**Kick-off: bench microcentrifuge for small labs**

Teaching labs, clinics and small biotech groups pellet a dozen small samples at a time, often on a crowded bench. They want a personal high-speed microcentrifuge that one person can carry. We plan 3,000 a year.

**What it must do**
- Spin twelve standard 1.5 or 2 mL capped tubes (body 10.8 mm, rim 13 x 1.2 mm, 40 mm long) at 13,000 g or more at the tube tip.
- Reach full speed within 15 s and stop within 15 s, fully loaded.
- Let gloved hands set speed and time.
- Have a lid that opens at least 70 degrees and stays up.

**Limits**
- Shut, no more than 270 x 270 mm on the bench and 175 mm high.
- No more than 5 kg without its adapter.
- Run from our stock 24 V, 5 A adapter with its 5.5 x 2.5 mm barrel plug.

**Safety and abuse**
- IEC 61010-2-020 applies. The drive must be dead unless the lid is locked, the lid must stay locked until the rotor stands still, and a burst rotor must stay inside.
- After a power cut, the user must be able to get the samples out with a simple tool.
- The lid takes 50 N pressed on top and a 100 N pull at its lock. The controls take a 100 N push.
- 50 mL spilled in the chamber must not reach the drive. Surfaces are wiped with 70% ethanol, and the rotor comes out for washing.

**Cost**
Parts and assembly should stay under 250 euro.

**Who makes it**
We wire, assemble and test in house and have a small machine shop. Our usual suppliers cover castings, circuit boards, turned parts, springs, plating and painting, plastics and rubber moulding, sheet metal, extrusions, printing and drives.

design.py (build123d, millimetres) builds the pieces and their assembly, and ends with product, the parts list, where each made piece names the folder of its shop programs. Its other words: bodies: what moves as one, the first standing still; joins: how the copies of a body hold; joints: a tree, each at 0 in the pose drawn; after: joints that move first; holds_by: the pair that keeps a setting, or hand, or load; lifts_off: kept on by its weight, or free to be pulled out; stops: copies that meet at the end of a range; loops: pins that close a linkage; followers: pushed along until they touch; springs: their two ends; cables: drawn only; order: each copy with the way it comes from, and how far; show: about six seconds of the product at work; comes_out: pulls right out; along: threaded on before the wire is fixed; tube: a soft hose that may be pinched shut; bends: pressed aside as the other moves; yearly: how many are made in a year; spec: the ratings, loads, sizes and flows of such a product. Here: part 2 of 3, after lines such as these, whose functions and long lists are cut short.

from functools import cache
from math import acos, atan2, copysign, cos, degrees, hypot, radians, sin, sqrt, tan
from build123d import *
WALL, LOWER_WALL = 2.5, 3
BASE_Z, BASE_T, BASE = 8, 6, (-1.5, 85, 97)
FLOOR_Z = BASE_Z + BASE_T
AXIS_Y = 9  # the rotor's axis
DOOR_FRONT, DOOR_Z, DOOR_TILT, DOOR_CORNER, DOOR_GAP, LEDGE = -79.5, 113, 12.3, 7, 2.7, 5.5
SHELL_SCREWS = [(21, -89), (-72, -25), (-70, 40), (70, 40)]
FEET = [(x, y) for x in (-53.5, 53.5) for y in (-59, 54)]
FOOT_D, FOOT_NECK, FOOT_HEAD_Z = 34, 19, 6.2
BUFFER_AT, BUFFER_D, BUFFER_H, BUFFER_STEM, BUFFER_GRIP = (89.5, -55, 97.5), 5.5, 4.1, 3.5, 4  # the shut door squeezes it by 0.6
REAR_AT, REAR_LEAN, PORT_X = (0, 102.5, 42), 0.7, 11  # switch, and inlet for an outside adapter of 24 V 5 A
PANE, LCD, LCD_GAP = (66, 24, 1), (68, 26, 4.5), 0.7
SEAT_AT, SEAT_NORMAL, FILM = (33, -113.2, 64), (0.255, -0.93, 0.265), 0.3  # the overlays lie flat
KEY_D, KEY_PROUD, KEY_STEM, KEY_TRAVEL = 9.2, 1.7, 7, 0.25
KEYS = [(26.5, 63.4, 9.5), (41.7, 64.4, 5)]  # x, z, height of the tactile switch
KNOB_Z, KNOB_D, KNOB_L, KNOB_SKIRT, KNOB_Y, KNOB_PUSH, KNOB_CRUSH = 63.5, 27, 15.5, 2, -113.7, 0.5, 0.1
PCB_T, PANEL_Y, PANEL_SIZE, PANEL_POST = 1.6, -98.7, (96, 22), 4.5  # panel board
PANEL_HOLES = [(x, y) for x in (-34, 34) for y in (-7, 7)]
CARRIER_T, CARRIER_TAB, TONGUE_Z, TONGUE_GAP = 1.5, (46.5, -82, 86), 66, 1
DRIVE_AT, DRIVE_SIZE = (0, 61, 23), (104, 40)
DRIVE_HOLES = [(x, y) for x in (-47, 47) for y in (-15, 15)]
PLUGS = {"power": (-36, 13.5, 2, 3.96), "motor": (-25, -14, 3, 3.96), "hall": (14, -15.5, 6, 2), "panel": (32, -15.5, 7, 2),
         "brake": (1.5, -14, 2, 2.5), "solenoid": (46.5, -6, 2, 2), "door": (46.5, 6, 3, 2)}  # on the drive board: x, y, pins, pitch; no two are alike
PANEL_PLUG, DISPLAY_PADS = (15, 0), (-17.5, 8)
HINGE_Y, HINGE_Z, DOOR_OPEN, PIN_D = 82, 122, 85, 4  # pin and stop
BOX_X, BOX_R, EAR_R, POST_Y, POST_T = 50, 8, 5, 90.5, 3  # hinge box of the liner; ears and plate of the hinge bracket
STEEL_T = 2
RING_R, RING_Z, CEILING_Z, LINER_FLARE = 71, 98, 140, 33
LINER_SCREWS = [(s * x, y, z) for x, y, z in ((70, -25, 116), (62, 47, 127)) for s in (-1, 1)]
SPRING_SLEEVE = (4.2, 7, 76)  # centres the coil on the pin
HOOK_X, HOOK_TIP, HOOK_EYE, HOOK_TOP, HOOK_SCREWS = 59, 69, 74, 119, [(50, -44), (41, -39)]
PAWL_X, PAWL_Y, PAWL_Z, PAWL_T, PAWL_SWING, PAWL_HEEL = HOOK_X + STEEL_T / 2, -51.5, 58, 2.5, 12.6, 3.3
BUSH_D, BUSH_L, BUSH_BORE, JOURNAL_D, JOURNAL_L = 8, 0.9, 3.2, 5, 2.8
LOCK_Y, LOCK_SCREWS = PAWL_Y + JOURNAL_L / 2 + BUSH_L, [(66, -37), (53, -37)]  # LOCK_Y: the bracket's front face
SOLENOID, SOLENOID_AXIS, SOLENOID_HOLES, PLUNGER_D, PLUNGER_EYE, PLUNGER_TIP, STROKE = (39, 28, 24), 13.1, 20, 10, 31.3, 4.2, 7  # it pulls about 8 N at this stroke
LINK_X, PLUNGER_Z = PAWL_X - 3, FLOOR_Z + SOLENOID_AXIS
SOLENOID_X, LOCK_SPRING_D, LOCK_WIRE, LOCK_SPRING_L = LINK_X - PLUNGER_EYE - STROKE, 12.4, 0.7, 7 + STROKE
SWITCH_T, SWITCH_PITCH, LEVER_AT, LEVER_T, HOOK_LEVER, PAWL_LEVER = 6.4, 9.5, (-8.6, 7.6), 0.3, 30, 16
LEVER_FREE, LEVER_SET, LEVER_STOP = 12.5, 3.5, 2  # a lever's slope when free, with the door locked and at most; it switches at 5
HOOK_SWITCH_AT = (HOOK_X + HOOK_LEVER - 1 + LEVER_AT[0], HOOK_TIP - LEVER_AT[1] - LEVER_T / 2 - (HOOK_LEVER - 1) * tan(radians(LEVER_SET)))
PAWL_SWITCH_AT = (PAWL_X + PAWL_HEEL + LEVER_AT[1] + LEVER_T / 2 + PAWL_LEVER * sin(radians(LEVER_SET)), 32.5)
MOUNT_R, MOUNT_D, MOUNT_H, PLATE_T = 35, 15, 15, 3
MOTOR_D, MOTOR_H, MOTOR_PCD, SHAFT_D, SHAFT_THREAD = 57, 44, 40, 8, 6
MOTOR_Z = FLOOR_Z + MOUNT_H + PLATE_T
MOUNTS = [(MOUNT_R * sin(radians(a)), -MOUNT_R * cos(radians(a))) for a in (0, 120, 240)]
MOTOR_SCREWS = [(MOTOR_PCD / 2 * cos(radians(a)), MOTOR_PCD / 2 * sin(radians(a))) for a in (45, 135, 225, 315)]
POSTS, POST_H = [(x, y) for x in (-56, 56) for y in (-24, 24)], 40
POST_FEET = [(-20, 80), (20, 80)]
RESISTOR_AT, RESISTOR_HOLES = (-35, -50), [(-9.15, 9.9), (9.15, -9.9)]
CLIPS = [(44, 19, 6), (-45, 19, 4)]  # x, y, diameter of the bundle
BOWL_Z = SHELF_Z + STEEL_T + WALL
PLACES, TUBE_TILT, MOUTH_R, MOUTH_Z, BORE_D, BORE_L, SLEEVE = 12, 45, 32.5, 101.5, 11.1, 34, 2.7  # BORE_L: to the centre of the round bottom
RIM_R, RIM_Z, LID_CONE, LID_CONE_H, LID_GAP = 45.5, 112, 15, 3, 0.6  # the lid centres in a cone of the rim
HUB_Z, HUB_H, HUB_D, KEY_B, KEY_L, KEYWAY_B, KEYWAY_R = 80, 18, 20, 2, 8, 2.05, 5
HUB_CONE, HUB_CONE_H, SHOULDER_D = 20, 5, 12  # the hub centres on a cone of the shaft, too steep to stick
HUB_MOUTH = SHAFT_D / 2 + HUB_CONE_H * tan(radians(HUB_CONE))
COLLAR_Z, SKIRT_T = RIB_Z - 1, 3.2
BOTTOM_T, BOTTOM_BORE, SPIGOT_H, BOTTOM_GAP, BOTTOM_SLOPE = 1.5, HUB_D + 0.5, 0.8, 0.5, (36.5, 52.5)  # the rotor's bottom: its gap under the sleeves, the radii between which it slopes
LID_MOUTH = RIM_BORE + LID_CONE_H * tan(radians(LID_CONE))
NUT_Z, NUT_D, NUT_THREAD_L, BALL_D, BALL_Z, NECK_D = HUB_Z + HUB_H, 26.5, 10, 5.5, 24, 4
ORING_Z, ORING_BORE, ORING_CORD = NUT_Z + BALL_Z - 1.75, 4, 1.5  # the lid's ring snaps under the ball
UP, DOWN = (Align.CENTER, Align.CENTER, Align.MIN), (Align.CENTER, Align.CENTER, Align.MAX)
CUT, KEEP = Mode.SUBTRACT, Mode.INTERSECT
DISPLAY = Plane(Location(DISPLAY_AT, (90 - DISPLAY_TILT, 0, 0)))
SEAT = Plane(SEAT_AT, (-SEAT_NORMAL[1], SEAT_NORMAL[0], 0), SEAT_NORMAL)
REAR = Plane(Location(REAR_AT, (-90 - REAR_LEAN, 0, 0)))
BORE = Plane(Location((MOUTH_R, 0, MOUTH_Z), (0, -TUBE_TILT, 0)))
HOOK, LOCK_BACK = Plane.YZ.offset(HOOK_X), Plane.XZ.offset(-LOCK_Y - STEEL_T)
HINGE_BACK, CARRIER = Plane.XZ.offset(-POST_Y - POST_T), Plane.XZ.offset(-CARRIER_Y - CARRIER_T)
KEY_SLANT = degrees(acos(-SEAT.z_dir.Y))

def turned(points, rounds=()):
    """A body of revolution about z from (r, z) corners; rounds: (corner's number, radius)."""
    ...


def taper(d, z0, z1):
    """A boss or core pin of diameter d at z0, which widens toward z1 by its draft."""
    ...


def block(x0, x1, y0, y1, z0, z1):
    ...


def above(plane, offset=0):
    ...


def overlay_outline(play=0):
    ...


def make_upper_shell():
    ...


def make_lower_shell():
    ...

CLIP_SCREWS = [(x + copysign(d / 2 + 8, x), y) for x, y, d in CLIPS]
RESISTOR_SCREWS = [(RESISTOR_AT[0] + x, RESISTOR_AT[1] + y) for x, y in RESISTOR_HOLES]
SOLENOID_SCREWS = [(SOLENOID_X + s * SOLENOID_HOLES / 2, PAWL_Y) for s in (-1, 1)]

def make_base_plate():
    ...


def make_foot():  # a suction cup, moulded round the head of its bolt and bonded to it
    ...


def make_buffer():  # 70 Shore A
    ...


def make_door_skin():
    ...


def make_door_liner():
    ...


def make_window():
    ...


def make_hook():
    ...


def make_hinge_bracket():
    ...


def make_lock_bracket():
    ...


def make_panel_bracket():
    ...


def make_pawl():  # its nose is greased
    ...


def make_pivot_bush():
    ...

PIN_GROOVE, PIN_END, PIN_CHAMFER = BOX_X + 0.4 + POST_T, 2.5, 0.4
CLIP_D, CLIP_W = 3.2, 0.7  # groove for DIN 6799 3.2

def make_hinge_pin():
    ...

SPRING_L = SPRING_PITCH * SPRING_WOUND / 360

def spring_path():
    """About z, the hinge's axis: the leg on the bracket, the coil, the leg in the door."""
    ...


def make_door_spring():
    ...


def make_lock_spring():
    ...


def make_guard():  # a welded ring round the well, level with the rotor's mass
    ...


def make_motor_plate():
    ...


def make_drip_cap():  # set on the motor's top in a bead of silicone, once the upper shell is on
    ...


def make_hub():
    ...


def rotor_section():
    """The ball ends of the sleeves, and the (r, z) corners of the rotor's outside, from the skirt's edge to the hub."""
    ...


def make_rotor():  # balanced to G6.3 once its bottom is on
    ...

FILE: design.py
def make_rotor_bottom():  # it shuts in the ribs and sleeves, which would pump air like the blades of a fan
    """Drawn as welded: by ultrasound and tight, to the skirt (the spigot is the shear joint), then to the collar (on an energy director)."""
    ball, *_, outside = rotor_section()
    (rim, seam), (knee, foot), bore = outside[0], BOTTOM_SLOPE, BOTTOM_BORE / 2
    floor, spigot = ball.Z - BORE_D / 2 - SLEEVE - BOTTOM_GAP, rim - SKIRT_T
    shift = BOTTOM_T * tan(atan2(COLLAR_Z - floor, foot - knee) / 2)
    top = [(bore, COLLAR_Z), (knee, COLLAR_Z), (foot, floor), (spigot - 2.5, floor), (spigot - 0.8, seam + SPIGOT_H), (spigot, seam + SPIGOT_H), (spigot, seam), (rim, seam)]
    under = [(rim, seam - BOTTOM_T), (spigot - 2, floor - BOTTOM_T), (foot - shift, floor - BOTTOM_T), (knee - shift, COLLAR_Z - BOTTOM_T), (bore, COLLAR_Z - BOTTOM_T)]
    return turned(top + under, [(1, 28), (2, 4), (3, 2), (8, 1), (9, 10), (10, 4 + BOTTOM_T), (11, 28 - BOTTOM_T)])


def nut_profile():
    r, neck = NUT_D / 2, NECK_D / 2
    return [(9, 0), (9.5, 0.5), (9.5, 3), (r - 0.5, 3), (r, 3.5), (r, 9.5), (r - 0.5, 10), (6, 10), (6, 16.5), (5.5, 17), (neck, 17), (neck, BALL_Z - (BALL_D ** 2 / 4 - neck ** 2) ** 0.5)]


NUT_GROOVE = (6.3, 11.3, 2)  # inner and outer radius, depth
NUT_DRILL = (5, 12.5, 14)  # diameter, depth, depth of its point


def make_rotor_nut():  # the rotor runs anticlockwise from above, so that the air's drag on nut and lid tightens it
    with BuildPart() as nut:  # the rim is knurled
        add(turned([(0, 0), *nut_profile(), (0, BALL_Z)]))
        with Locations((0, 0, BALL_Z)):
            Sphere(BALL_D / 2)
        add(turned([(0, 0), (SHAFT_THREAD / 2, 0), (SHAFT_THREAD / 2, NUT_THREAD_L), (NUT_DRILL[0] / 2, NUT_THREAD_L), (NUT_DRILL[0] / 2, NUT_DRILL[1]), (0, NUT_DRILL[2])]), mode=CUT)
        with BuildSketch(Plane.XY.offset(10)):
            Circle(NUT_GROOVE[1])
            Circle(NUT_GROOVE[0], mode=CUT)
        extrude(amount=-NUT_GROOVE[2], mode=CUT)
    return nut.part


LID_SEAT = ORING_Z - RIM_Z - ORING_CORD / 2


def make_rotor_lid():
    r, top, slope = RIM_R - 0.5, LID_SEAT, tan(radians(LID_CONE))
    spigot = [(LID_MOUTH - 2.3, LID_GAP + 0.6), (LID_MOUTH - 2.2, -2.6), (LID_MOUTH - 2.6 * slope, -2.6), (LID_MOUTH + LID_GAP * slope, LID_GAP)]
    return turned([(3, top - 2), (8, top - 2), (30, 4), *spigot, (r, LID_GAP), (r, LID_GAP + 2), (30, 6), (8.2, top), (5.6, top), (5.55, top + 1.6), (3.95, top + 1.6), (3.9, top), (3, top)], [(8, 1.2)])


def make_lid_knob():  # shuts the ring in
    return turned([(0, 10), (2.95, 10), (3.05, 1.6), (5.65, 1.6), (5.7, 0), (7.2, 0), (7.2, 2.8), (5.3, 3.6), (5.15, 12), (0, 12)], [(8, 1.5)])


def make_knob():
    r = KNOB_D / 2
    with BuildPart() as knob:
        with BuildSketch(Plane.XZ):
            with BuildLine():
                face = RadiusArc((0, KNOB_L), (r - 0.3, KNOB_L - 3), 31)
                back = RadiusArc((0, KNOB_L - 2.6), (r - 2.1, KNOB_L - 5), 29)
                Polyline(face @ 1, (r, KNOB_SKIRT), (r - 1.8, KNOB_SKIRT), back @ 1)
                Line(face @ 0, back @ 0)
            make_face()
        revolve(axis=Axis.Z)
        fillet(knob.edges().filter_by(GeomType.CIRCLE).sort_by_distance((r, 0, KNOB_L - 3))[0], 1)
        add(taper(9, 0, KNOB_L - 2.5))
        add(Solid.make_cylinder(3.1, 6.5) - block(-4, 4, 1.6, 4, 0, 7), mode=CUT)  # 6 mm encoder shaft with a flat
        with Locations(*PolarLocations(3.5 - KNOB_CRUSH, 2, 210, 240), *[(x, 2 - KNOB_CRUSH) for x in (-1.6, 1.6)]):  # crush ribs
            add(turned([(0, 0.8), (0.2, 0.8), (0.5, 2), (0.5, 6.5), (0, 6.5)]))
        add(turned([(0, 0), (3.4, 0), (3, 0.7), (0, 0.7)]), mode=CUT)
        add(Pos(0, -0.75) * taper(4, KNOB_L - 3, 6), mode=CUT)
        with Locations(Location((-8.5, 0, KNOB_L + 11.6), (90, 0, 0))):  # finger dimple
            Sphere(13.5, mode=CUT)
    return knob.part


KEY_FLANGE, FLANGE_T = -WALL / cos(radians(KEY_SLANT)) - 0.3, 1.2


def key_face(z):
    return Plane(Location((0, 0, z), (0, KEY_SLANT, 0)))


def make_key():
    with BuildPart() as key:
        add(taper(KEY_D - 0.1, 5, -7))
        with Locations(key_face(KEY_PROUD) * Pos(0, 0, -20) * Rot(90, 0, 0)):
            Sphere(20, mode=KEEP)
        add(Solid.make_cylinder(KEY_D / 2 + FLANGE_T, 20, Plane.XY.offset(-10)) - above(key_face(KEY_FLANGE)))
        add(above(key_face(KEY_FLANGE - FLANGE_T)), mode=KEEP)
        add(taper(KEY_D - 2.8, 5, -8) - above(key_face(KEY_PROUD - 1.8)), mode=CUT)
        add(taper(2.6, -KEY_STEM, KEY_PROUD - 1))
    return key.part


def key_place(side, x, z, height):
    """The key's origin lies on the overlay's seat; its stem stands on the switch."""
    return Plane.XZ * Pos(side * x, z, height + KEY_STEM - PANEL_Y) * Rot(0, 0, degrees(atan2(SEAT_NORMAL[2], side * SEAT_NORMAL[0])))


def overlay_flat():
    with BuildSketch() as film:
        add(overlay_outline())
        for key in KEYS:
            spot = SEAT.to_local_coords(key_place(1, *key).position)
            with Locations((spot.X, spot.Y)):
                Circle(KEY_D / 2 + 0.7, mode=CUT)
    return film.sketch


def make_overlay():
    """The left one is the same blank, turned over."""
    return extrude(overlay_flat(), amount=FILM, dir=(0, 0, 1))


def make_pane():
    return extrude(RectangleRounded(PANE[0], PANE[1], 1), amount=PANE[2])


def bare_board(size, holes):
    with BuildPart() as board:
        Box(*size, PCB_T, align=UP)
        with Locations(*holes):
            Hole(1.6)
    return board.part


def make_panel_board():
    with BuildPart() as board:
        add(bare_board(PANEL_SIZE, PANEL_HOLES))
        with BuildSketch(), GridLocations(0, 11.2, 1, 2):  # for the encoder's tabs
            SlotOverall(2.8, 1.5)
        extrude(amount=PCB_T, mode=CUT)
    return board.part


def make_drive_board():
    return bare_board(DRIVE_SIZE, DRIVE_HOLES)


# Bought parts
def make_screw(d, length, tapping=False):
    head, high = {2: (4, 1.6), 2.9: (5.5, 2.4), 3: (5.6, 2.4), 4: (8, 3.1)}[d]
    tip, point = (0.3, 0.8 * d) if tapping else (0.38 * d, 0.12 * d)
    with BuildPart() as screw:
        add(turned([(0, -length), (tip, -length), (d / 2, point - length), (d / 2, 0), (head / 2, 0), (head / 2, high), (0, high)], [(5, 0.5 * high)]))
        with BuildSketch(Plane.XY.offset(high)):
            Rectangle(0.5 * head, 0.12 * head)
            Rectangle(0.12 * head, 0.5 * head)
        extrude(amount=-0.55 * high, mode=CUT)
    return screw.part


def make_washer(bore, d, t):
    return turned([(bore / 2, 0), (d / 2, 0), (d / 2, t), (bore / 2, t)])


def make_hexagon(d, flats, length, depth, stud=0):
    """A nut, a bolt, or a standoff with its stud."""
    with BuildPart() as part:
        with BuildSketch():
            RegularPolygon(flats / 2, 6, major_radius=False)
        extrude(amount=length)
        if stud:
            Cylinder(d / 2, stud, align=DOWN)
        if depth:
            with Locations((0, 0, length)):
                Hole(d / 2, depth)
    return part.part


def make_foot_bolt():
    return make_hexagon(4, 7, 2.8, 0, 8)


def make_lock_nut(d, flats, high):
    hexagon, r = 0.8 * d, 0.47 * flats
    return make_hexagon(d, flats, hexagon, hexagon) + turned([(d / 2, hexagon), (r, hexagon), (0.85 * r, high), (d / 2, high)])


def make_clinch_nut():
    return turned([(2, -0.9), (2.7, -0.9), (2.7, 0), (3.95, 0), (3.95, 2), (2, 2)])


def make_cable_clip(d):
    """The bundle runs along y; the screw lies toward +x."""
    with BuildPart() as clip:
        with BuildSketch(Plane.XZ):
            Rectangle(d / 2 + 13, 2.4, align=(Align.MIN, Align.MIN))
            with Locations((0, d / 2 + 1.2)):
                Circle(d / 2 + 1.2)
                Circle(d / 2, mode=CUT)
        extrude(amount=5, both=True)
        with Locations((d / 2 + 8, 0)):
            Hole(2.2)
    return clip.part


def make_brake_resistor():
    with BuildPart() as resistor:
        Box(27.3, 27.5, 2.4, align=UP)
        Box(27.3, 13.5, 14, align=UP)
        with Locations(Location((0, 0, 7), (0, 90, 0))):
            Cylinder(1, 49)
        with Locations(*RESISTOR_HOLES):
            Hole(1.6)
    return resistor.part


def make_e_clip():
    return make_washer(3.2, 7, 0.6) - block(0, 4, -1.3, 1.3, -1, 1)


def make_mount_stud():
    return turned([(0, -10), (1.5, -10), (2, -9.5), (2, 0), (7.2, 0), (7.2, 1.5), (0, 1.5)])


def make_mount_rubber():
    return Pos(0, 0, 1.5) * Cylinder(MOUNT_D / 2, MOUNT_H - 3, align=UP)


def make_motor():
    r = MOTOR_D / 2
    with BuildPart() as motor:
        add(turned([(0, 0), (r, 0), (r, 7), (r - 0.5, 7), (r - 0.5, MOTOR_H - 7), (r, MOTOR_H - 7), (r, MOTOR_H), (12.5, MOTOR_H), (12.5, MOTOR_H + 2), (SHOULDER_D / 2 + 0.03, MOTOR_H + 2), (SHOULDER_D / 2 + 0.03, 4), (0, 4)], [(6, 2)]))
        with Locations(*MOTOR_SCREWS):
            Cylinder(2, 7, align=UP, mode=CUT)
    return motor.part


KEY_PLACE = Location((SHAFT_D / 2 - 1.2, 0, HUB_Z - MOTOR_Z + HUB_CONE_H + 1 + KEY_L / 2), (0, 90, 0))


def make_parallel_key():
    return extrude(SlotOverall(KEY_L, KEY_B), amount=KEY_B)


def make_motor_shaft():
    seat, r = HUB_Z - MOTOR_Z, SHAFT_D / 2 - 0.015
    neck, tip, thread_r = seat + HUB_H - 2, seat + HUB_H + 7, SHAFT_THREAD / 2
    cone = [(x, seat + (HUB_MOUTH - x) / tan(radians(HUB_CONE))) for x in (SHOULDER_D / 2, r)]
    shaft = turned([(0, 4.1), (SHOULDER_D / 2, 4.1), *cone, (r, neck - 1.5), (thread_r, neck), (thread_r, tip), (0, tip)])
    return shaft - KEY_PLACE * extrude(SlotOverall(KEY_L, KEY_B - 0.02), amount=KEY_B)


def make_solenoid():
    length, wide, high = SOLENOID
    with BuildPart() as frame:
        Box(length, wide, high, align=UP)
        add(block(1.6 - length / 2, length / 2 - 1.6, -wide, wide, 1.6, 2 * high), mode=CUT)
        with Locations(Location((0, 0, SOLENOID_AXIS), (0, 90, 0))):
            Cylinder(10.5, length - 1)
            with Locations((0, 0, -0.2 * length)):
                Cylinder(PLUNGER_D / 2 + 0.1, length, align=UP, mode=CUT)
            Cylinder(1.6, length, mode=CUT)
        with GridLocations(SOLENOID_HOLES, 0, 2, 1):
            Cylinder(1.5, 3.2, mode=CUT)
    return frame.part


def make_plunger():
    """Along z, from the pin in its fork."""
    r, clip = PLUNGER_D / 2, SOLENOID_X + SOLENOID[0] / 2 + LOCK_SPRING_L - LINK_X
    foot = -PLUNGER_EYE - 0.2 * SOLENOID[0]
    with BuildPart() as plunger:
        add(turned([(0, foot - 22.7), (1.5, foot - 22.7), (1.5, foot), (r, foot), (r, clip), (r + 1.6, clip), (r + 1.6, clip + 0.6), (r, clip + 0.6), (r, PLUNGER_TIP), (0, PLUNGER_TIP)]))
        add(block(-r, r, -1.5, 1.5, -3.8, 5), mode=CUT)
        Cylinder(1.5, 2 * r + 1, rotation=(90, 0, 0), mode=CUT)
    return plunger.part


def make_spring_pin():
    return make_washer(1.8, 3, 10) - block(-0.18, 0.18, -2, 0, 0, 10)


LEVER = Location((*LEVER_AT, SWITCH_T / 2))


def make_microswitch():
    with BuildPart() as case:
        add(block(-9.9, 9.9, -2.9, 7.3, 0, SWITCH_T))
        add([block(x - 0.25, x + 0.25, -9.3, -2.9, 1.6, 4.8) for x in (-8, 0.8, 8)])
        with GridLocations(SWITCH_PITCH, 0, 2, 1):
            Hole(2.35 / 2)
        with Locations(LEVER):
            Cylinder(0.65, 3.8, mode=CUT)
    return case.part


def make_switch_lever(length):
    return Cylinder(0.6, 3.6) + block(0, length, -LEVER_T / 2, LEVER_T / 2, -1.8, 1.8)


def make_display():
    return Box(*LCD, align=DOWN)


def make_tact_switch():  # its legs are left off
    return Box(6, 6, 3.5, align=UP) - Pos(0, 0, 2.2) * Cylinder(1.8, 2, align=UP)


def make_tact_button(height):
    return Pos(0, 0, 2.2 + KEY_TRAVEL) * Cylinder(1.75, height - 2.2 - KEY_TRAVEL, align=UP)


def make_encoder():  # its pins and lugs are left off
    return Box(13.2, 12, 6.5, align=UP) + Cylinder(3.5, 11.5, align=UP) - Pos(0, 0, 3.6) * Cylinder(2.55, 12, align=UP)


def make_encoder_shaft():
    return turned([(0, 4.1), (2.5, 4.1), (2.5, 12.05), (3, 12.05), (3, 21.5), (0, 21.5)]) - block(-4, 4, 1.5, 4, 14.5, 22)


def make_power_switch():
    with BuildPart() as housing:
        Box(21, 15, 2, align=UP)
        Box(19, 12.8, 12.5, align=DOWN)
        with BuildSketch(Plane.XZ):  # snap wedges
            Polygon((9.4, -2.4), (10.15, -2.9), (9.4, -8), align=None)
            mirror(about=Plane.YZ)
        extrude(amount=2.9, both=True)
        add([block(x - 0.4, x + 0.4, -2.4, 2.4, -20, -12.5) for x in (0, 7)])
        add(block(-8.5, 8.5, -5.6, 5.6, -4.6, 3), mode=CUT)
        with Locations((0, 0, 1)):
            Cylinder(0.65, 12.2, rotation=(90, 0, 0), mode=CUT)
    return housing.part


def make_rocker():
    with BuildPart() as rocker:
        with BuildSketch(Plane.XZ):
            Circle(8.3)
            Polygon((0, 1.3), (-8.3, 2.8), (-8.3, -2), (8.3, -2), (8.3, 2.8), align=None, mode=KEEP)
        extrude(amount=5.5, both=True)
        Cylinder(0.6, 12.1, rotation=(90, 0, 0))
    return rocker.part


def make_inlet():  # its unused switch tag is left off
    with BuildPart() as socket:
        Cylinder(6, 14, align=DOWN)
        Box(12, 11, 28, mode=KEEP)
        add(turned([(0, 0), (6.9, 0), (6.9, 1.5), (6.4, 2), (0, 2)]))
        add(turned([(1.2, -8), (3.15, -8), (3.15, 2), (0, 2), (0, 1), (1.2, 1)]), mode=CUT)
        add([block(-1.1, 1.1, y - 0.2, y + 0.2, -18.5, -14) for y in (0, -4)])
    return socket.part


def make_tube():
    """Tube 1.5 with its cap shut; the rim's underside is z = 0."""
    with BuildPart() as tube:
        add(turned([(0, -38.6), (1.8, -38.6), (5.2, -20.6), (5.4, 0), (6.5, 0), (6.5, 1.2), (6.1, 1.2), (6.1, 2.4), (0, 2.4)], [(1, 1.5)]))
        add(turned([(0, -37.6), (1.1, -37.6), (4.4, -20.6), (4.5, 1.2), (0, 1.2)]), mode=CUT)
        add([block(5.5, 9, -2, 2, 1.4, 2.4), block(-7.8, -5.5, -2.5, 2.5, 1.4, 2.4)])  # hinge and tab
    return tube.part


AXIS = Pos(0, AXIS_Y)
FLIP = Rot(180, 0, 0)
HINGE = Plane.YZ * Pos(HINGE_Y, HINGE_Z)
PANEL = Plane.XZ * Pos(0, KNOB_Z, -PANEL_Y)
PIVOT = Plane.XZ * Pos(PAWL_X, PAWL_Z, -LOCK_Y)
HOOK_SWITCH = Plane((HOOK_SWITCH_AT[0], LOCK_Y + STEEL_T, HOOK_SWITCH_AT[1]), (-1, 0, 0), (0, 1, 0)).location
PAWL_SWITCH = Plane((PAWL_SWITCH_AT[0], LOCK_Y - SWITCH_T, PAWL_SWITCH_AT[1]), (0, 0, -1), (0, 1, 0)).location
PLUNGER = Location((LINK_X, PAWL_Y, PLUNGER_Z), (0, 90, 0))
ROCKER, INLET = REAR * Pos(PORT_X, 0) * Rot(0, 0, 90), REAR * Pos(-PORT_X, 0)
KEY_LIST = [(side, *key) for key in KEYS for side in (-1, 1)]
TACTS = [PANEL * Pos(side * x, z - KNOB_Z) for side, x, z, _ in KEY_LIST]
TUBES = [AXIS * Rot(0, 0, 360 / PLACES * k) * BORE.location for k in range(PLACES)]

if __name__ == "__main__":
    foot, buffer, key, tube, overlay, clip = make_foot(), make_buffer(), make_key(), make_tube(), make_overlay(), make_e_clip()
    m4x8, m4x10, m4x12, m3x6, tapping = make_screw(4, 8), make_screw(4, 10), make_screw(4, 12), make_screw(3, 6), make_screw(2.9, 9.5, True)
    flat, split, small, stud = make_washer(4.3, 9, 0.8), make_washer(4.6, 7.6, 0.9), make_washer(3.2, 7, 0.5), make_mount_stud()
    on_motor_plate, on_hinge_foot = [AXIS * Pos(*p, MOTOR_Z - PLATE_T) * FLIP for p in MOTOR_SCREWS], [Pos(*p, FLOOR_Z + POST_T) for p in POST_FEET]
    in_bowl, on_clips = [AXIS * Pos(*p, BOWL_Z) for p in POSTS], [Pos(*p, FLOOR_Z + 2.4) for p in CLIP_SCREWS]
    under_lock, under_solenoid = ([Pos(*p, BASE_Z) * FLIP for p in places] for places in (LOCK_SCREWS, SOLENOID_SCREWS))
    on_switches = [place * Pos(s * SWITCH_PITCH / 2, 0) for place in (HOOK_SWITCH * Pos(0, 0, SWITCH_T), PAWL_SWITCH * FLIP) for s in (-1, 1)]
    assembly = Compound(children=[
        Location() * make_upper_shell(),  # Upper shell-1
        Location() * make_lower_shell(),  # Lower shell-1
        Pos(0, 0, BASE_Z) * make_base_plate(),  # Base plate-1
        *[Pos(p) * foot for p in FEET],  # Foot
        *[Pos(*p, FOOT_HEAD_Z) * FLIP * make_foot_bolt() for p in FEET],  # Foot bolt
        *[Pos(*p, BASE_Z) * FLIP * make_screw(2.9, 13, True) for p in SHELL_SCREWS],  # Shell screw
        *[Pos(s * BUFFER_AT[0], *BUFFER_AT[1:]) * buffer for s in (-1, 1)],  # Buffer
        *[AXIS * Pos(*p, FLOOR_Z) * stud for p in MOUNTS],  # Mount foot
        *[AXIS * Pos(*p, FLOOR_Z) * make_mount_rubber() for p in MOUNTS],  # Mount rubber
        *[AXIS * Pos(*p, FLOOR_Z + MOUNT_H) * FLIP * stud for p in MOUNTS],  # Mount head
        *[AXIS * Pos(*p, MOTOR_Z) * Rot(0, 0, 120 * k) * make_lock_nut(4, 7, 5) for k, p in enumerate(MOUNTS)],  # Mount nut
        *[AXIS * Pos(*p, BASE_Z) * FLIP * make_hexagon(4, 7, 3.2, 3.2) for p in MOUNTS],  # Jam nut
        Pos(0, AXIS_Y, MOTOR_Z - PLATE_T) * make_motor_plate(),  # Motor plate-1
        Pos(0, AXIS_Y, MOTOR_Z) * make_motor(),  # Motor-1
        Pos(0, AXIS_Y, MOTOR_Z) * make_motor_shaft(),  # Motor shaft-1
        Pos(0, AXIS_Y, MOTOR_Z) * KEY_PLACE * make_parallel_key(),  # Parallel key-1
        *[place * split for place in on_motor_plate],  # Motor washer
        *[place * Pos(0, 0, 0.9) * m4x10 for place in on_motor_plate],  # Motor screw
        *[AXIS * Pos(*p, FLOOR_Z) * make_hexagon(4, 7, POST_H, 8, BASE_T) for p in POSTS],  # Guard post
        Location() * make_guard(),  # Guard-1
        *[place * flat for place in under_lock + on_clips],  # Washer
        *[place * Pos(0, 0, 0.8) * split for place in under_lock],  # Spring washer
        *[place * flat for place in in_bowl],  # Bowl washer
        *[place * Pos(0, 0, 0.8) * m4x12 for place in in_bowl],  # Bowl screw
        Pos(0, AXIS_Y, MOTOR_Z + MOTOR_H) * make_drip_cap(),  # Drip cap-1
        Pos(0, AXIS_Y, HUB_Z) * make_hub(),  # Hub-1
        AXIS * make_rotor(),  # Rotor-1
        AXIS * make_rotor_bottom(),  # Rotor bottom-1
        Pos(0, AXIS_Y, NUT_Z) * make_rotor_nut(),  # Rotor nut-1
        *[place * tube for place in TUBES],  # Tube
        Pos(0, AXIS_Y, RIM_Z) * make_rotor_lid(),  # Rotor lid-1
        Pos(0, AXIS_Y, RIM_Z + LID_SEAT) * make_lid_knob(),  # Lid knob-1
        Pos(0, AXIS_Y, ORING_Z) * Torus((ORING_BORE + ORING_CORD) / 2, ORING_CORD / 2),  # Lid ring-1
        Location() * make_door_skin(),  # Door skin-1
        Location() * make_door_liner(),  # Door liner-1
        Pos(0, AXIS_Y, CEILING_Z + WALL) * make_window(),  # Window-1
        HOOK.location * make_hook(),  # Hook-1
        *[Pos(*p, HOOK_TOP - STEEL_T) * FLIP * tapping for p in HOOK_SCREWS],  # Hook screw
        *[Pos(p) * FLIP * tapping for p in LINER_SCREWS],  # Liner screw
        HINGE_BACK.location * make_hinge_bracket(),  # Hinge bracket-1
        HINGE * make_hinge_pin(),  # Hinge pin-1
        *[HINGE * Pos(0, 0, s * (PIN_GROOVE + CLIP_W / 2) - 0.3) * Rot(0, 0, -90) * clip for s in (-1, 1)],  # Hinge clip
        HINGE * Pos(0, 0, -SPRING_L / 2) * make_door_spring(),  # Door spring-1
        HINGE * Pos(0, 0, -SPRING_SLEEVE[2] / 2) * make_washer(*SPRING_SLEEVE),  # Spring sleeve-1
        *[place * split for place in on_hinge_foot],  # Hinge washer
        *[place * Pos(0, 0, 0.9) * m4x8 for place in on_hinge_foot],  # Hinge screw
        LOCK_BACK.location * make_lock_bracket(),  # Lock bracket-1
        *[Pos(*p, FLOOR_Z + STEEL_T) * make_clinch_nut() for p in LOCK_SCREWS],  # Clinch nut
        *[place * Pos(0, 0, 1.7) * m4x12 for place in under_lock],  # Lock screw
        PIVOT * make_pivot_bush(),  # Pivot bush-1
        PIVOT * Pos(0, 0, BUSH_L + (JOURNAL_L - PAWL_T) / 2) * make_pawl(),  # Pawl-1
        PIVOT * Pos(0, 0, BUSH_L + JOURNAL_L) * small,  # Pivot washer-1
        PIVOT * Pos(0, 0, BUSH_L + JOURNAL_L + 0.5) * make_screw(3, 12),  # Pivot screw-1
        PIVOT * Pos(0, 0, -STEEL_T) * FLIP * make_lock_nut(3, 5.5, 4),  # Pivot nut-1
        HOOK_SWITCH * make_microswitch(),  # Door switch-1
        HOOK_SWITCH * LEVER * Rot(0, 0, LEVER_SET) * make_switch_lever(HOOK_LEVER),  # Switch lever-1
        PAWL_SWITCH * make_microswitch(),  # Pawl switch-1
        PAWL_SWITCH * LEVER * Rot(0, 0, LEVER_SET) * make_switch_lever(PAWL_LEVER),  # Pawl lever-1
        *[place * make_screw(2, 12) for place in on_switches],  # Switch screw
        *[place * Pos(0, 0, -SWITCH_T - STEEL_T) * FLIP * make_hexagon(2, 4, 1.6, 1.6) for place in on_switches],  # Switch nut
        Pos(SOLENOID_X, PAWL_Y, FLOOR_Z) * make_solenoid(),  # Solenoid-1
        PLUNGER * make_plunger(),  # Solenoid plunger-1
        PLUNGER * Pos(0, 5, 0) * Rot(90, 0, 0) * make_spring_pin(),  # Plunger pin-1
        PLUNGER * Pos(0, 0, SOLENOID_X + SOLENOID[0] / 2 - LINK_X) * make_lock_spring(),  # Lock spring-1
        *[place * make_screw(3, 8) for place in under_solenoid],  # Solenoid screw
        Pos(*RESISTOR_AT, FLOOR_Z) * make_brake_resistor(),  # Brake resistor-1
        *[Pos(*p, FLOOR_Z + 2.4) * m3x6 for p in RESISTOR_SCREWS],  # Resistor screw
        Pos(*CLIPS[0][:2], FLOOR_Z) * make_cable_clip(CLIPS[0][2]),  # Harness clip-1
        Pos(*CLIPS[1][:2], FLOOR_Z) * Rot(0, 0, 180) * make_cable_clip(CLIPS[1][2]),  # Lead clip-1
        *[place * Pos(0, 0, 0.8) * m4x8 for place in on_clips],  # Clip screw
        Pos(DRIVE_AT) * make_drive_board(),  # Drive board-1
        *[Pos(DRIVE_AT) * Pos(*p, PCB_T) * tapping for p in DRIVE_HOLES],  # Board screw
        ROCKER * make_power_switch(),  # Power switch-1
        ROCKER * Pos(0, 0, 1) * Rot(0, -10, 0) * make_rocker(),  # Rocker-1
        INLET * make_inlet(),  # Inlet-1
        INLET * Pos(0, 0, -WALL - 4.3) * Rot(0, 0, 30) * make_hexagon(12, 14, 4.3, 4.3),  # Inlet nut-1
        CARRIER.location * make_panel_bracket(),  # Panel bracket-1
        *[Pos(s * CARRIER_TAB[0], CARRIER_TAB[1], CARRIER_TAB[2] - CARRIER_T) * FLIP * tapping for s in (-1, 1)],  # Tab screw
        *[PANEL * Pos(*p, -PCB_T - PANEL_POST - CARRIER_T) * make_washer(3, 4.2, PANEL_POST + CARRIER_T) for p in PANEL_HOLES],  # Panel post
        PANEL * Pos(0, 0, -PCB_T) * make_panel_board(),  # Panel board-1
        *[PANEL * Pos(p) * m3x6 for p in PANEL_HOLES],  # Panel screw
        *[place * make_tact_switch() for place in TACTS[:2]],  # Tall switch
        *[place * make_tact_button(KEYS[0][2]) for place in TACTS[:2]],  # Tall button
        *[place * make_tact_switch() for place in TACTS[2:]],  # Low switch
        *[place * make_tact_button(KEYS[1][2]) for place in TACTS[2:]],  # Low button
        *[key_place(*k) * key for k in KEY_LIST],  # Key
        PANEL * make_encoder(),  # Encoder-1
        PANEL * make_encoder_shaft(),  # Encoder shaft-1
        PANEL * Pos(0, 0, PANEL_Y - KNOB_Y) * make_knob(),  # Knob-1
        SEAT.location * overlay,  # Overlay-1
        Plane((-SEAT_AT[0], *SEAT_AT[1:]), (SEAT_NORMAL[1], SEAT_NORMAL[0], 0), (SEAT_NORMAL[0], -SEAT_NORMAL[1], -SEAT_NORMAL[2])) * Pos(0, 0, -FILM) * overlay,  # Overlay-2
        DISPLAY * Pos(0, 0, -WALL - PANE[2]) * make_pane(),  # Pane-1
        DISPLAY * Pos(0, 0, -WALL - PANE[2] - LCD_GAP) * make_display(),  # Display-1
    ])


GREY, WHITE = "#a3a9b8 plastic", "#f1f0ee plastic"
STEEL, STRONG, STAINLESS, HOUSING = "steel DC01", "structural steel S355", "stainless steel 304", "PC-ABS V0"


def made(name, material, finish, **more):
    return {name: {"folder": name.lower().replace(" ", "_"), "material": material, "finish": finish, **more}}


def bought(name, what, material=None, finish=None, grams=None, **more):
    return {name: {"bought": what, **({"material": material, "finish": finish, "grams": grams} if material else {}), **more}}


def thread(male, d, pitch, z0, z1, x=0, y=0):
    return {"male": male, "d": d, "pitch": pitch, "from": [x, y, z0], "to": [x, y, z1]}


def copies(name, count):
    return [f"{name}-{k + 1}" for k in range(count)]


def put(names, *moves, **more):
    """A step of assembly; the moves lead from the piece's place outward."""
    return {"put": [names] if isinstance(names, str) else names, **({"path": [list(m) for m in moves]} if moves else {}), **more}


def at(place, x=0, y=0, z=0):
    return list((place * Pos(x, y, z)).position)


def pin(plug, k=None):
    """A pin of a plug on the drive board, or the plug's middle."""
    x, y, pins, pitch = PLUGS[plug]
    return x + (0 if k is None else k - (pins - 1) / 2) * pitch, y


def into(plug, k=None):
    """The last two points of a lead: above its plug, and on the board."""
    return [at(Pos(DRIVE_AT), *pin(plug, k), PCB_T + up) for up in (4 * PLUGS[plug][3], 0)]


def clipped(k, dx, dz):
    """A lead's way through a clip."""
    x, y, d = CLIPS[k]
    return [(x + dx, y + dy, FLOOR_Z + 1.2 + d / 2 + dz) for dy in (-9, -4, 4, 8)]


def on_motor(x):
    return [x, AXIS_Y + ((MOTOR_D / 2) ** 2 - x * x) ** 0.5, MOTOR_Z + 4]


def lead(d, colour, *points):
    ways = [Vector(points[min(k + 1, len(points) - 1)]) - Vector(points[max(k - 1, 0)]) for k in range(len(points))]
    return {"d": d, "finish": colour + " plastic", "through": [["frame", list(p), list(w.normalized())] for p, w in zip(points, ways)]}


def act(name, joint, curve, grip, place, by, hold="Base plate-1"):
    return {"act": name, "joint": joint, "from": curve[0][0], "to": curve[-1][0], "grip": grip, "at": place, "hold": hold, "by": by, "curve": curve, "source": "worked"}


MOTOR = "brushless DC motor 57 x 44, 24 V 100 W, 15000 rpm, keyed 8 mm shaft with a cone seat, with Hall sensors and thermistor"
PULL = "pull solenoid 24 V 36 W for pulses (8 % duty), frame 39 x 28 x 24, stroke 10, forked plunger, without spring"
MOUNT = "rubber buffer mount 15 x 15 M4, two studs 10 mm"
MICRO, SHORT = (f"sealed IP67 subminiature microswitch 20 x 10 with a {length} mm lever and solder lugs, gold contacts, 30 V 0.1 A" for length in (HOOK_LEVER, PAWL_LEVER))
SPLIT = ("split lock washer M4, DIN 127 B", "zinc steel", "zinc steel", 0.19)
ENCODER = "incremental encoder with 20 detents and push switch, 6 mm flatted shaft, 5 V"
POWER = "snap-in rocker switch, on-off, 21 x 15 bezel, 30 V 6 A"
SOCKET = "DC power jack for a 5.5 x 2.5 plug, M12 body with nut, 24 V 5 A"
TALL, LOW = (f"tact switch, 6 mm square, {key[2]} high, 3.5 N, 12 V 50 mA" for key in KEYS)
KEY_NAMES = ["pulse", "door key", "select", "run"]
BUTTONS, SWITCHES = copies("Tall button", 2) + copies("Low button", 2), copies("Tall switch", 2) + copies("Low switch", 2)
FOOT_PAIRS = list(zip(copies("Foot", 4), copies("Foot bolt", 4)))
SPIN = {"at": [0, AXIS_Y, HUB_Z], "axis": [0, 0, 1]}
OPENED = {"pawl": PAWL_SWING, "door": DOOR_OPEN}
NUT_TURNS, LID_LIFT, TUBE_LIFT = 7, 35, 32
UNCOVERED = {**OPENED, "rotor lid": LID_LIFT}
SPRING_ENDS = [at(HINGE * Pos(0, 0, -SPRING_L / 2), *tip) for tip in (spring_path()[0] @ 0, spring_path()[2] @ 1)]
DOOR_EDGE, DOOR_TOP, KNOB_FACE = [0, DOOR_FRONT + 2, 118.6], [0, -60, 133], [0, KNOB_Y - KNOB_L, KNOB_Z]
LID_GRIP, LID_TOP = ([0, AXIS_Y, RIM_Z + LID_SEAT + z] for z in (7, 12))
KEY_FEEL, LID_SNAP = [[0, 1], [0.15, 3.5], [0.2, 2.2], [KEY_TRAVEL, 4.5]], [["Lid ring-1", "Rotor nut-1"]]

product = {
    "name": "High speed microcentrifuge, 12 x 1.5/2 mL",
    "yearly": 3000,
    "pieces": {
        **made("Upper shell", HOUSING, GREY), **made("Lower shell", HOUSING, GREY),
        **made("Door skin", HOUSING, WHITE), **made("Door liner", HOUSING, WHITE), **made("Window", "PC", "clear"),
        **made("Base plate", "mild steel S235", "#2c3b52 paint"), **made("Foot", "rubber NBR", "#77767a rubber"), **made("Buffer", "rubber NBR", "black rubber"),
        **made("Drip cap", HOUSING, GREY), **made("Motor plate", "mild steel S235", "zinc steel"), **made("Guard", STRONG, "zinc steel"),
        **made("Hub", "aluminium 6061-T6", "aluminium"), **made("Rotor", "PA6-GF30", WHITE), **made("Rotor bottom", "PA6-GF30", WHITE),
        **made("Rotor nut", "stainless steel 303", "stainless steel", threads=[thread(False, SHAFT_THREAD, 1, 0, NUT_THREAD_L)]),
        **made("Rotor lid", "PC", "clear"), **made("Lid knob", "PC", "black plastic"),
        **made("Hook", STAINLESS, "stainless steel"), **made("Hinge bracket", STRONG, "zinc steel"), **made("Hinge pin", "stainless steel 303", "stainless steel"),
        **made("Door spring", "spring steel", "blackened steel", flexible=True), **made("Lock spring", "stainless steel 304", "stainless steel"),
        **made("Lock bracket", STRONG, "zinc steel"), **made("Pawl", "stainless steel 420", "stainless steel"), **made("Pivot bush", "brass C360", "brass"),
        **made("Panel bracket", STEEL, "zinc steel"), **made("Key", "ABS", "#9ea1b2 plastic"), **made("Knob", "ABS", GREY),
        **made("Overlay", "PET", "#e6e6e8 plastic"), **made("Pane", "PC", "clear"),
        **made("Drive board", "FR4", "green"), **made("Panel board", "FR4", "green"),
        **bought("Motor", MOTOR, "steel", "black paint", 580, threads=[thread(False, 4, 0.7, 0, 7, *p) for p in MOTOR_SCREWS]),
        **bought("Motor shaft", MOTOR, "stainless steel", "stainless steel", 50, threads=[thread(True, SHAFT_THREAD, 1, NUT_Z - MOTOR_Z + 7, NUT_Z - MOTOR_Z - 2)]),
        **bought("Parallel key", "parallel key DIN6885 A 2 x 2 x 8, steel C45", "steel C45", "bright steel", 0.24),
        **bought("Mount foot", MOUNT, "zinc steel", "zinc steel", 2.9, threads=[thread(True, 4, 0.7, 0, -10)]),
        **bought("Mount rubber", MOUNT, "rubber, 55 shore a", "black", 2.4, flexible=True),
        **bought("Mount head", MOUNT, "zinc steel", "zinc steel", 2.9, threads=[thread(True, 4, 0.7, 0, -10)]),
        **bought("Guard post", "steel pillar M4, 40 long, 7 across flats, stud 6", "zinc steel", "zinc steel", 13.1, threads=[thread(True, 4, 0.7, 0, -BASE_T), thread(False, 4, 0.7, POST_H, POST_H - 8)]),

        **bought("Brake resistor", "wirewound resistor 12 ohm 25 W in an aluminium housing", "aluminium", "#c9a23c paint", 14),
        **bought("Harness clip", "nylon P-clip for a bundle of 6 mm, M4", "pa6", "black plastic", 0.65), **bought("Lead clip", "nylon P-clip for a bundle of 4 mm, M4", "pa6", "black plastic", 0.5),
        **bought("Spring sleeve", "nylon tube, bore 4.2, outside 7, cut 76 long", "pa6", "natural white nylon", 2.1),
        **bought("Plunger pin", "slotted spring pin ISO 8752, 3 x 10", "spring steel", "blackened steel", 0.33),
        **bought("Spring washer", *SPLIT), **bought("Motor washer", *SPLIT), **bought("Hinge washer", *SPLIT),
        **bought("Solenoid", PULL, "zinc steel", "zinc steel", 95, threads=[thread(False, 3, 0.5, 0, 1.6, s * SOLENOID_HOLES / 2) for s in (-1, 1)]),
        **bought("Solenoid plunger", PULL, "nickel-plated steel", "steel", 27),
        **bought("Door switch", MICRO, "pbt", "black plastic", 1.6), **bought("Switch lever", MICRO, "stainless steel 301", "stainless steel", 0.25),
        **bought("Pawl switch", SHORT, "pbt", "black plastic", 1.6), **bought("Pawl lever", SHORT, "stainless steel 301", "stainless steel", 0.15),
        **bought("Tall switch", TALL, "pa6", "black plastic", 0.25), **bought("Tall button", TALL, "pom", "black plastic", 0.1),
        **bought("Low switch", LOW, "pa6", "black plastic", 0.25), **bought("Low button", LOW, "pom", "black plastic", 0.03),
        **bought("Encoder", ENCODER, "zinc steel", "zinc steel", 4.5), **bought("Encoder shaft", ENCODER, "aluminium", "aluminium", 1.1),
        **bought("Power switch", POWER, "pa66", "black plastic", 2.8), **bought("Rocker", POWER, "pa66", "black plastic", 0.9),
        **bought("Inlet", SOCKET, "pa6, glass-filled", "black plastic", 2.6, threads=[thread(True, 12, 1, -14, 0)]),
        **bought("Inlet nut", SOCKET, "brass, nickel-plated", "nickel", 2.1, threads=[thread(False, 12, 1, 0, 4.3)]),
        **bought("Display", "segment LCD module 68 x 26, 5 V 0.1 W, with serial driver", "glass", "#7c7b69 plastic", 14),
        **bought("Tube", "microtube 1.5 mL with snap cap", "PP", "orange plastic", 1, prop=True),
        **bought("Lid ring", "ORING 4x1.5"), **bought("Hinge clip", "DIN6799 3.2"), **bought("Panel post", "STANDOFF M3x6"), **bought("Clinch nut", "CLINCH M4"),
        **bought("Washer", "ISO7089 M4"), **bought("Pivot washer", "ISO7089 M3"), **bought("Bowl washer", "NYLON M4"),
        **bought("Mount nut", "ISO10511 M4"), **bought("Pivot nut", "ISO10511 M3"), **bought("Jam nut", "ISO4032 M4"), **bought("Switch nut", "ISO4032 M2"),
        **bought("Hinge screw", "ISO7045 M4x8"), **bought("Motor screw", "ISO7045 M4x10"), **bought("Lock screw", "ISO7045 M4x12"),
        **bought("Pivot screw", "ISO7045 M3x12"), **bought("Shell screw", "TAPPING 2.9x13"),
        # The next seven and the guard posts are set with thread locker
        **bought("Bowl screw", "ISO7045 M4x12 A2", STAINLESS, "stainless steel", 2.2), **bought("Clip screw", "ISO7045 M4x8"), **bought("Foot bolt", "ISO4017 M4x8"),
        **bought("Switch screw", "ISO7045 M2x12"), **bought("Solenoid screw", "ISO7045 M3x8"), **bought("Panel screw", "ISO7045 M3x6"), **bought("Resistor screw", "ISO7045 M3x6"),
        **{name: {"bought": "TAPPING 2.9x9.5"} for name in ("Hook screw", "Liner screw", "Board screw", "Tab screw")},
    },
    "bodies": {
        "frame": ["Base plate-1"],
        "door": ["Door skin-1", "Door liner-1", "Window-1", "Hook-1", *copies("Hook screw", 2), *copies("Liner screw", 4)],
        "pawl": ["Pawl-1"], "plunger": ["Solenoid plunger-1", "Plunger pin-1"], "door switch": ["Switch lever-1"], "pawl switch": ["Pawl lever-1"],
        "shaft": ["Motor shaft-1", "Parallel key-1"], "rotor": ["Rotor-1", "Rotor bottom-1", "Hub-1", *copies("Tube", PLACES)[1:]], "nut": ["Rotor nut-1"],
        "rotor lid": ["Rotor lid-1", "Lid knob-1", "Lid ring-1"], "tube": ["Tube-1"],
        "knob": ["Knob-1", "Encoder shaft-1"], "rocker": ["Rocker-1"],
        **{name: [f"Key-{k + 1}", BUTTONS[k]] for k, name in enumerate(KEY_NAMES)},  # a key only rests on its button, with 0.3 of play
    },
    "joins": [
        ["Rotor-1", "Hub-1", "overmould"], ["Rotor bottom-1", "Rotor-1", "weld"], ["Lid knob-1", "Rotor lid-1", "weld"], ["Knob-1", "Encoder shaft-1", "press"],
        ["Plunger pin-1", "Solenoid plunger-1", "press"], ["Parallel key-1", "Motor shaft-1", "press"], ["Power switch-1", "Lower shell-1", "snap"],
        *[[name, "Upper shell-1", "snap"] for name in copies("Buffer", 2)], *[[*pair, "overmould"] for pair in FOOT_PAIRS],
        *[[name, "Lock bracket-1", "press"] for name in copies("Clinch nut", 2)], *[[name, "Panel bracket-1", "press"] for name in copies("Panel post", 4)],
        *[[name, "Upper shell-1", "glue"] for name in ("Overlay-1", "Overlay-2", "Pane-1")], ["Display-1", "Panel bracket-1", "glue"], ["Drip cap-1", "Motor-1", "glue"],
        *[[name, "Panel board-1", "solder"] for name in ("Encoder-1", *SWITCHES)], *[[name, "Rotor-1", "rests"] for name in copies("Tube", PLACES)[1:]],
    ],
    "joints": [
        {"name": "pawl", "type": "hinge", "on": "frame", "moves": "pawl", "at": [PAWL_X, PAWL_Y, PAWL_Z], "axis": [0, 1, 0], "range": [0, PAWL_SWING]},
        {"name": "plunger", "type": "slide", "on": "frame", "moves": "plunger", "at": [LINK_X, PAWL_Y, PLUNGER_Z], "axis": [-1, 0, 0], "range": [0, STROKE]},
        # The pawl is held back only until the hook has left it; the closing hook pushes it aside by its ramp
        {"name": "door", "type": "hinge", "on": "frame", "moves": "door", "at": [0, HINGE_Y, HINGE_Z], "axis": [-1, 0, 0], "range": [0, DOOR_OPEN], "after": {"pawl": PAWL_SWING}, "holds_by": ["Pawl-1", "Hook-1"]},
        *[{"name": name, "type": "hinge", "on": "frame", "moves": name, "at": at(place * LEVER), "axis": [0, 1, 0], "range": [LEVER_STOP - LEVER_SET, LEVER_FREE - LEVER_SET]}
          for name, place in (("door switch", HOOK_SWITCH), ("pawl switch", PAWL_SWITCH))],
        {"name": "spin", "type": "hinge", "on": "frame", "moves": "shaft", **SPIN},
        # The rotor lid is snapped on, and takes about 25 N to pull off; only beyond the ball does it lift freely
        {"name": "rotor lid", "type": "slide", "on": "rotor", "moves": "rotor lid", **SPIN, "range": [0, LID_LIFT], "comes_out": True, "lifts_off": True, "after": OPENED, "holds_by": ["Lid ring-1", "Rotor nut-1"]},
        {"name": "nut", "type": "screw", "on": "shaft", "moves": "nut", **SPIN, "pitch": 1, "range": [0, 360 * NUT_TURNS], "comes_out": True, "after": UNCOVERED},
        # With the nut taken away the rotor lifts right off the shaft, not just as far as the nut rises
        {"name": "rotor", "type": "slide", "on": "shaft", "moves": "rotor", **SPIN, "range": [0, NUT_TURNS], "lifts_off": True, "holds_by": ["Rotor nut-1", "Hub-1"], "after": {**UNCOVERED, "nut": 360 * NUT_TURNS}},
        {"name": "tube", "type": "slide", "on": "rotor", "moves": "tube", "at": list(TUBES[0].position), "axis": list(Plane(TUBES[0]).z_dir), "range": [0, TUBE_LIFT], "lifts_off": True, "after": UNCOVERED},
        {"name": "knob", "type": "turn-slide", "on": "frame", "moves": "knob", "at": [0, KNOB_Y, KNOB_Z], "axis": [0, 1, 0], "range": {"slide": [0, KNOB_PUSH]}},
        {"name": "rocker", "type": "hinge", "on": "frame", "moves": "rocker", "at": at(ROCKER, z=1), "axis": list(Plane(ROCKER).y_dir), "range": [0, 20]},
        *[{"name": name, "type": "slide", "on": "frame", "moves": name, "at": list(key_place(*key).position), "axis": [0, 1, 0], "range": [0, KEY_TRAVEL]} for name, key in zip(KEY_NAMES, KEY_LIST)],
    ],
    "loops": [{"between": ["pawl", "plunger"], "type": "slot", "at": [LINK_X, PAWL_Y, PLUNGER_Z], "axis": [0, 1, 0], "along": [0, 0, 1]}],
    "followers": [{"joint": "door switch", "between": ["Switch lever-1", "Hook-1"], "toward": 1}, {"joint": "pawl switch", "between": ["Pawl lever-1", "Pawl-1"], "toward": 1}],
    "stops": [{"joint": "door", "at": DOOR_OPEN, "between": ["Door liner-1", "Hinge bracket-1"]}, {"joint": "plunger", "at": 0, "between": ["Solenoid plunger-1", "Lock bracket-1"]},
              {"joint": "rotor lid", "at": 0, "between": ["Rotor lid-1", "Rotor-1"]}],
    "bends": [["Lid ring-1", "Rotor nut-1"]],
    "springs": [
        {"copy": "Door spring-1", "from": ["frame", SPRING_ENDS[0]], "to": ["door", SPRING_ENDS[1]]},
        {"copy": "Lock spring-1", "from": ["frame", [SOLENOID_X + SOLENOID[0] / 2, PAWL_Y, PLUNGER_Z]], "to": ["plunger", [SOLENOID_X + SOLENOID[0] / 2 + LOCK_SPRING_L, PAWL_Y, PLUNGER_Z]]},
    ],
    "cables": [
        lead(1.8, "red", at(INLET, z=-18.5), (0, 76, 43), at(ROCKER, z=-20)),
        lead(1.8, "red", at(ROCKER, 7, 0, -20), (0, 70, 48), (-28, 69, 48), *into("power", 0)),
        lead(1.8, "black", at(INLET, 0, -4, -18.5), (-20, 77, 47), *into("power", 1)),
        *[lead(1.8, colour, on_motor(3 * k - 15), (3.5 * k - 21, 42, 45), *into("motor", k)) for k, colour in enumerate(("yellow", "green", "blue"))],
        lead(3.5, "grey", on_motor(8), (11, 42, 39), *into("hall")),  # six cores
        lead(3.5, "grey", at(PANEL, *PANEL_PLUG, -PCB_T), (15, -84, 61), (5, -84, 40), (-30, -84, 30), (-42, -74, 38), (-25, -62, 45), (15, -48, 46), (38, -22, 38), (43, 2, 21),
             *clipped(0, -1, -0.5), (42, 35, 34), *into("panel")),  # seven cores; its loop lets the top be lifted off
        lead(2.5, "grey", at(PANEL, *DISPLAY_PADS, -PCB_T), (DISPLAY_PADS[0], -94.8, 74), at(DISPLAY.location, DISPLAY_PADS[0], -LCD[1] / 2, -7)),  # four cores
        *[lead(1.3, "blue", (SOLENOID_X + 12 + 3 * k, PAWL_Y + 10.5, PLUNGER_Z), (39 + 2 * k, -28, 27), (45 + k, 0, 21), *clipped(0, 1.8, 1.5 * k - 1), (46 + k, 36, 33), *into("solenoid", k)) for k in (0, 1)],
        # Door switch and pawl switch lie in series: the hook is down, and the pawl is home in it
        lead(1.3, "white", at(HOOK_SWITCH, -8, -9.3, SWITCH_T / 2), (87, -41, 46), (83, -26, 42), (66, -2, 31), (49, 4, 23), *clipped(0, 0.9, 2.1), (48, 36, 37), *into("door", 0)),
        lead(1.3, "white", at(HOOK_SWITCH, 0.8, -9.3, SWITCH_T / 2), (80, -44, 45), (84.5, -48, 41), at(PAWL_SWITCH, -8, -9.3, SWITCH_T / 2)),
        lead(1.3, "white", at(PAWL_SWITCH, 0.8, -9.3, SWITCH_T / 2), (84, -48, 33), (80, -28, 36), (65, -2, 29), (48, 4, 23), *clipped(0, -0.5, 2.1), (48, 36, 39), *into("door", 2)),
        *[lead(1.8, "orange", (RESISTOR_AT[0] + 49 * k - 24.5, RESISTOR_AT[1], FLOOR_Z + 7), (52 * k - 61, -43, 25 - 3 * k), (27 * k - 52, -30, 26 - 2 * k), (2 * k - 47, 0, 20),
               *clipped(1, 1.9 * k - 0.95, 0), (2 * k - 44, 35, 34), (-25, 48 - 2 * k, 50), (-6, 48 - 2 * k, 50), *into("brake", k)) for k in (0, 1)],
    ],
    "order": [
        put("Base plate-1"),
        put("Lower shell-1", (0, 0, 30)),
        put(copies("Shell screw", 4), (0, 0, -20)),
        put("Hinge bracket-1", (0, 0, 120)),
        put(copies("Hinge washer", 2), (0, 0, 110)),
        put(copies("Hinge screw", 2), (0, 0, 110)),
        put(["Power switch-1", "Rocker-1"], REAR.z_dir * 30),
        put("Inlet-1", REAR.z_dir * 30),
        put("Inlet nut-1", REAR.z_dir * -18, (0, 0, 110)),
        put("Drive board-1", (0, 0, 3), (0, -12, 0), (0, 0, 110)),
        put(copies("Board screw", 4), (0, 0, 30), (0, -12, 0), (0, 0, 80)),
        put(["Brake resistor-1", "Harness clip-1", "Lead clip-1"], (0, 0, 110)),
        put(copies("Washer", 4)[2:], (0, 0, 110)),
        put(copies("Resistor screw", 2) + copies("Clip screw", 2), (0, 0, 110)),
        put(copies("Mount foot", 3) + copies("Mount rubber", 3) + copies("Mount head", 3), (0, 0, 120)),
        put(copies("Jam nut", 3), (0, 0, -20)),
        {"group": "drive", "steps": [
            put(["Motor-1", "Motor shaft-1"]), put("Parallel key-1", (10, 0, 0)), put("Motor plate-1", (0, 0, -10)),
            put(copies("Motor washer", 4), (0, 0, -15)), put(copies("Motor screw", 4), (0, 0, -15))]},
        put("@drive", (0, 0, 110)),
        put(copies("Mount nut", 3), (0, 0, 100)),
        {"group": "lock", "steps": [
            put("Lock bracket-1"), put(copies("Clinch nut", 2), (0, 0, 15)), put("Pivot bush-1", (0, -30, 0)),
            {"group": "pawl", "steps": [put("Solenoid plunger-1"), put("Pawl-1", (20, 0, 0)), put("Plunger pin-1", (0, 15, 0)), put("Lock spring-1", (-65, 0, 0)), put("Solenoid-1", (-50, 0, 0))]},
            put("@pawl", (0, -25, 0)), put("Pivot washer-1", (0, -30, 0)), put("Pivot screw-1", (0, -30, 0)), put("Pivot nut-1", (0, 30, 0)),
            put(["Door switch-1", "Switch lever-1"], (0, 30, 0)), put(["Pawl switch-1", "Pawl lever-1"], (0, -30, 0)),
            put(copies("Switch screw", 2), (0, 30, 0)), put(copies("Switch nut", 2), (0, -15, 0)), put(copies("Switch screw", 4)[2:], (0, -30, 0)), put(copies("Switch nut", 4)[2:], (0, 15, 0))]},
        put("@lock", (0, 0, 110)),
        *[put(copies(name, 2), (0, 0, -20)) for name in ("Solenoid screw", "Washer", "Spring washer", "Lock screw")],
        *[{"group": foot, "steps": [put(bolt), put(foot, (0, 0, -10))]} for foot, bolt in FOOT_PAIRS],  # moulded on
        *[put(f"@{foot}", (0, 0, -20)) for foot, _ in FOOT_PAIRS],
        put(copies("Guard post", 4), (0, 0, 120)),
        put("Guard-1", (0, -1.5, 0), (0, 0, 80)),
        {"group": "top", "steps": [
            put("Upper shell-1"), put(copies("Buffer", 2), (0, 0, 20)), put("Pane-1", DISPLAY.z_dir * -3, (0, 0, -70)),
            put(copies("Key", 4), (0, 12, 0), (0, 0, -40)),
            {"group": "panel", "steps": [
                put("Panel bracket-1"), put(copies("Panel post", 4), (0, 15, 0)),
                {"group": "board", "steps": [put("Panel board-1"), put(["Encoder-1", "Encoder shaft-1"], (0, -10, 0)), put(SWITCHES + BUTTONS, (0, -10, 0))]},
                put("@board", (0, -20, 0)), put(copies("Panel screw", 4), (0, -25, 0)), put("Display-1", DISPLAY.z_dir * 20)]},
            put("@panel", (0, 3, -0.5), (0, 0, -70)), put(copies("Tab screw", 2), (0, 0, -50)),
            put(["Overlay-1", "Overlay-2", "Knob-1"], (0, -25, 0))]},
        put("@top", (0, 0, 95)),
        *[put(copies(name, 4), (0, 0, 90)) for name in ("Bowl washer", "Bowl screw")],
        put("Drip cap-1", (0, 0, 90)),
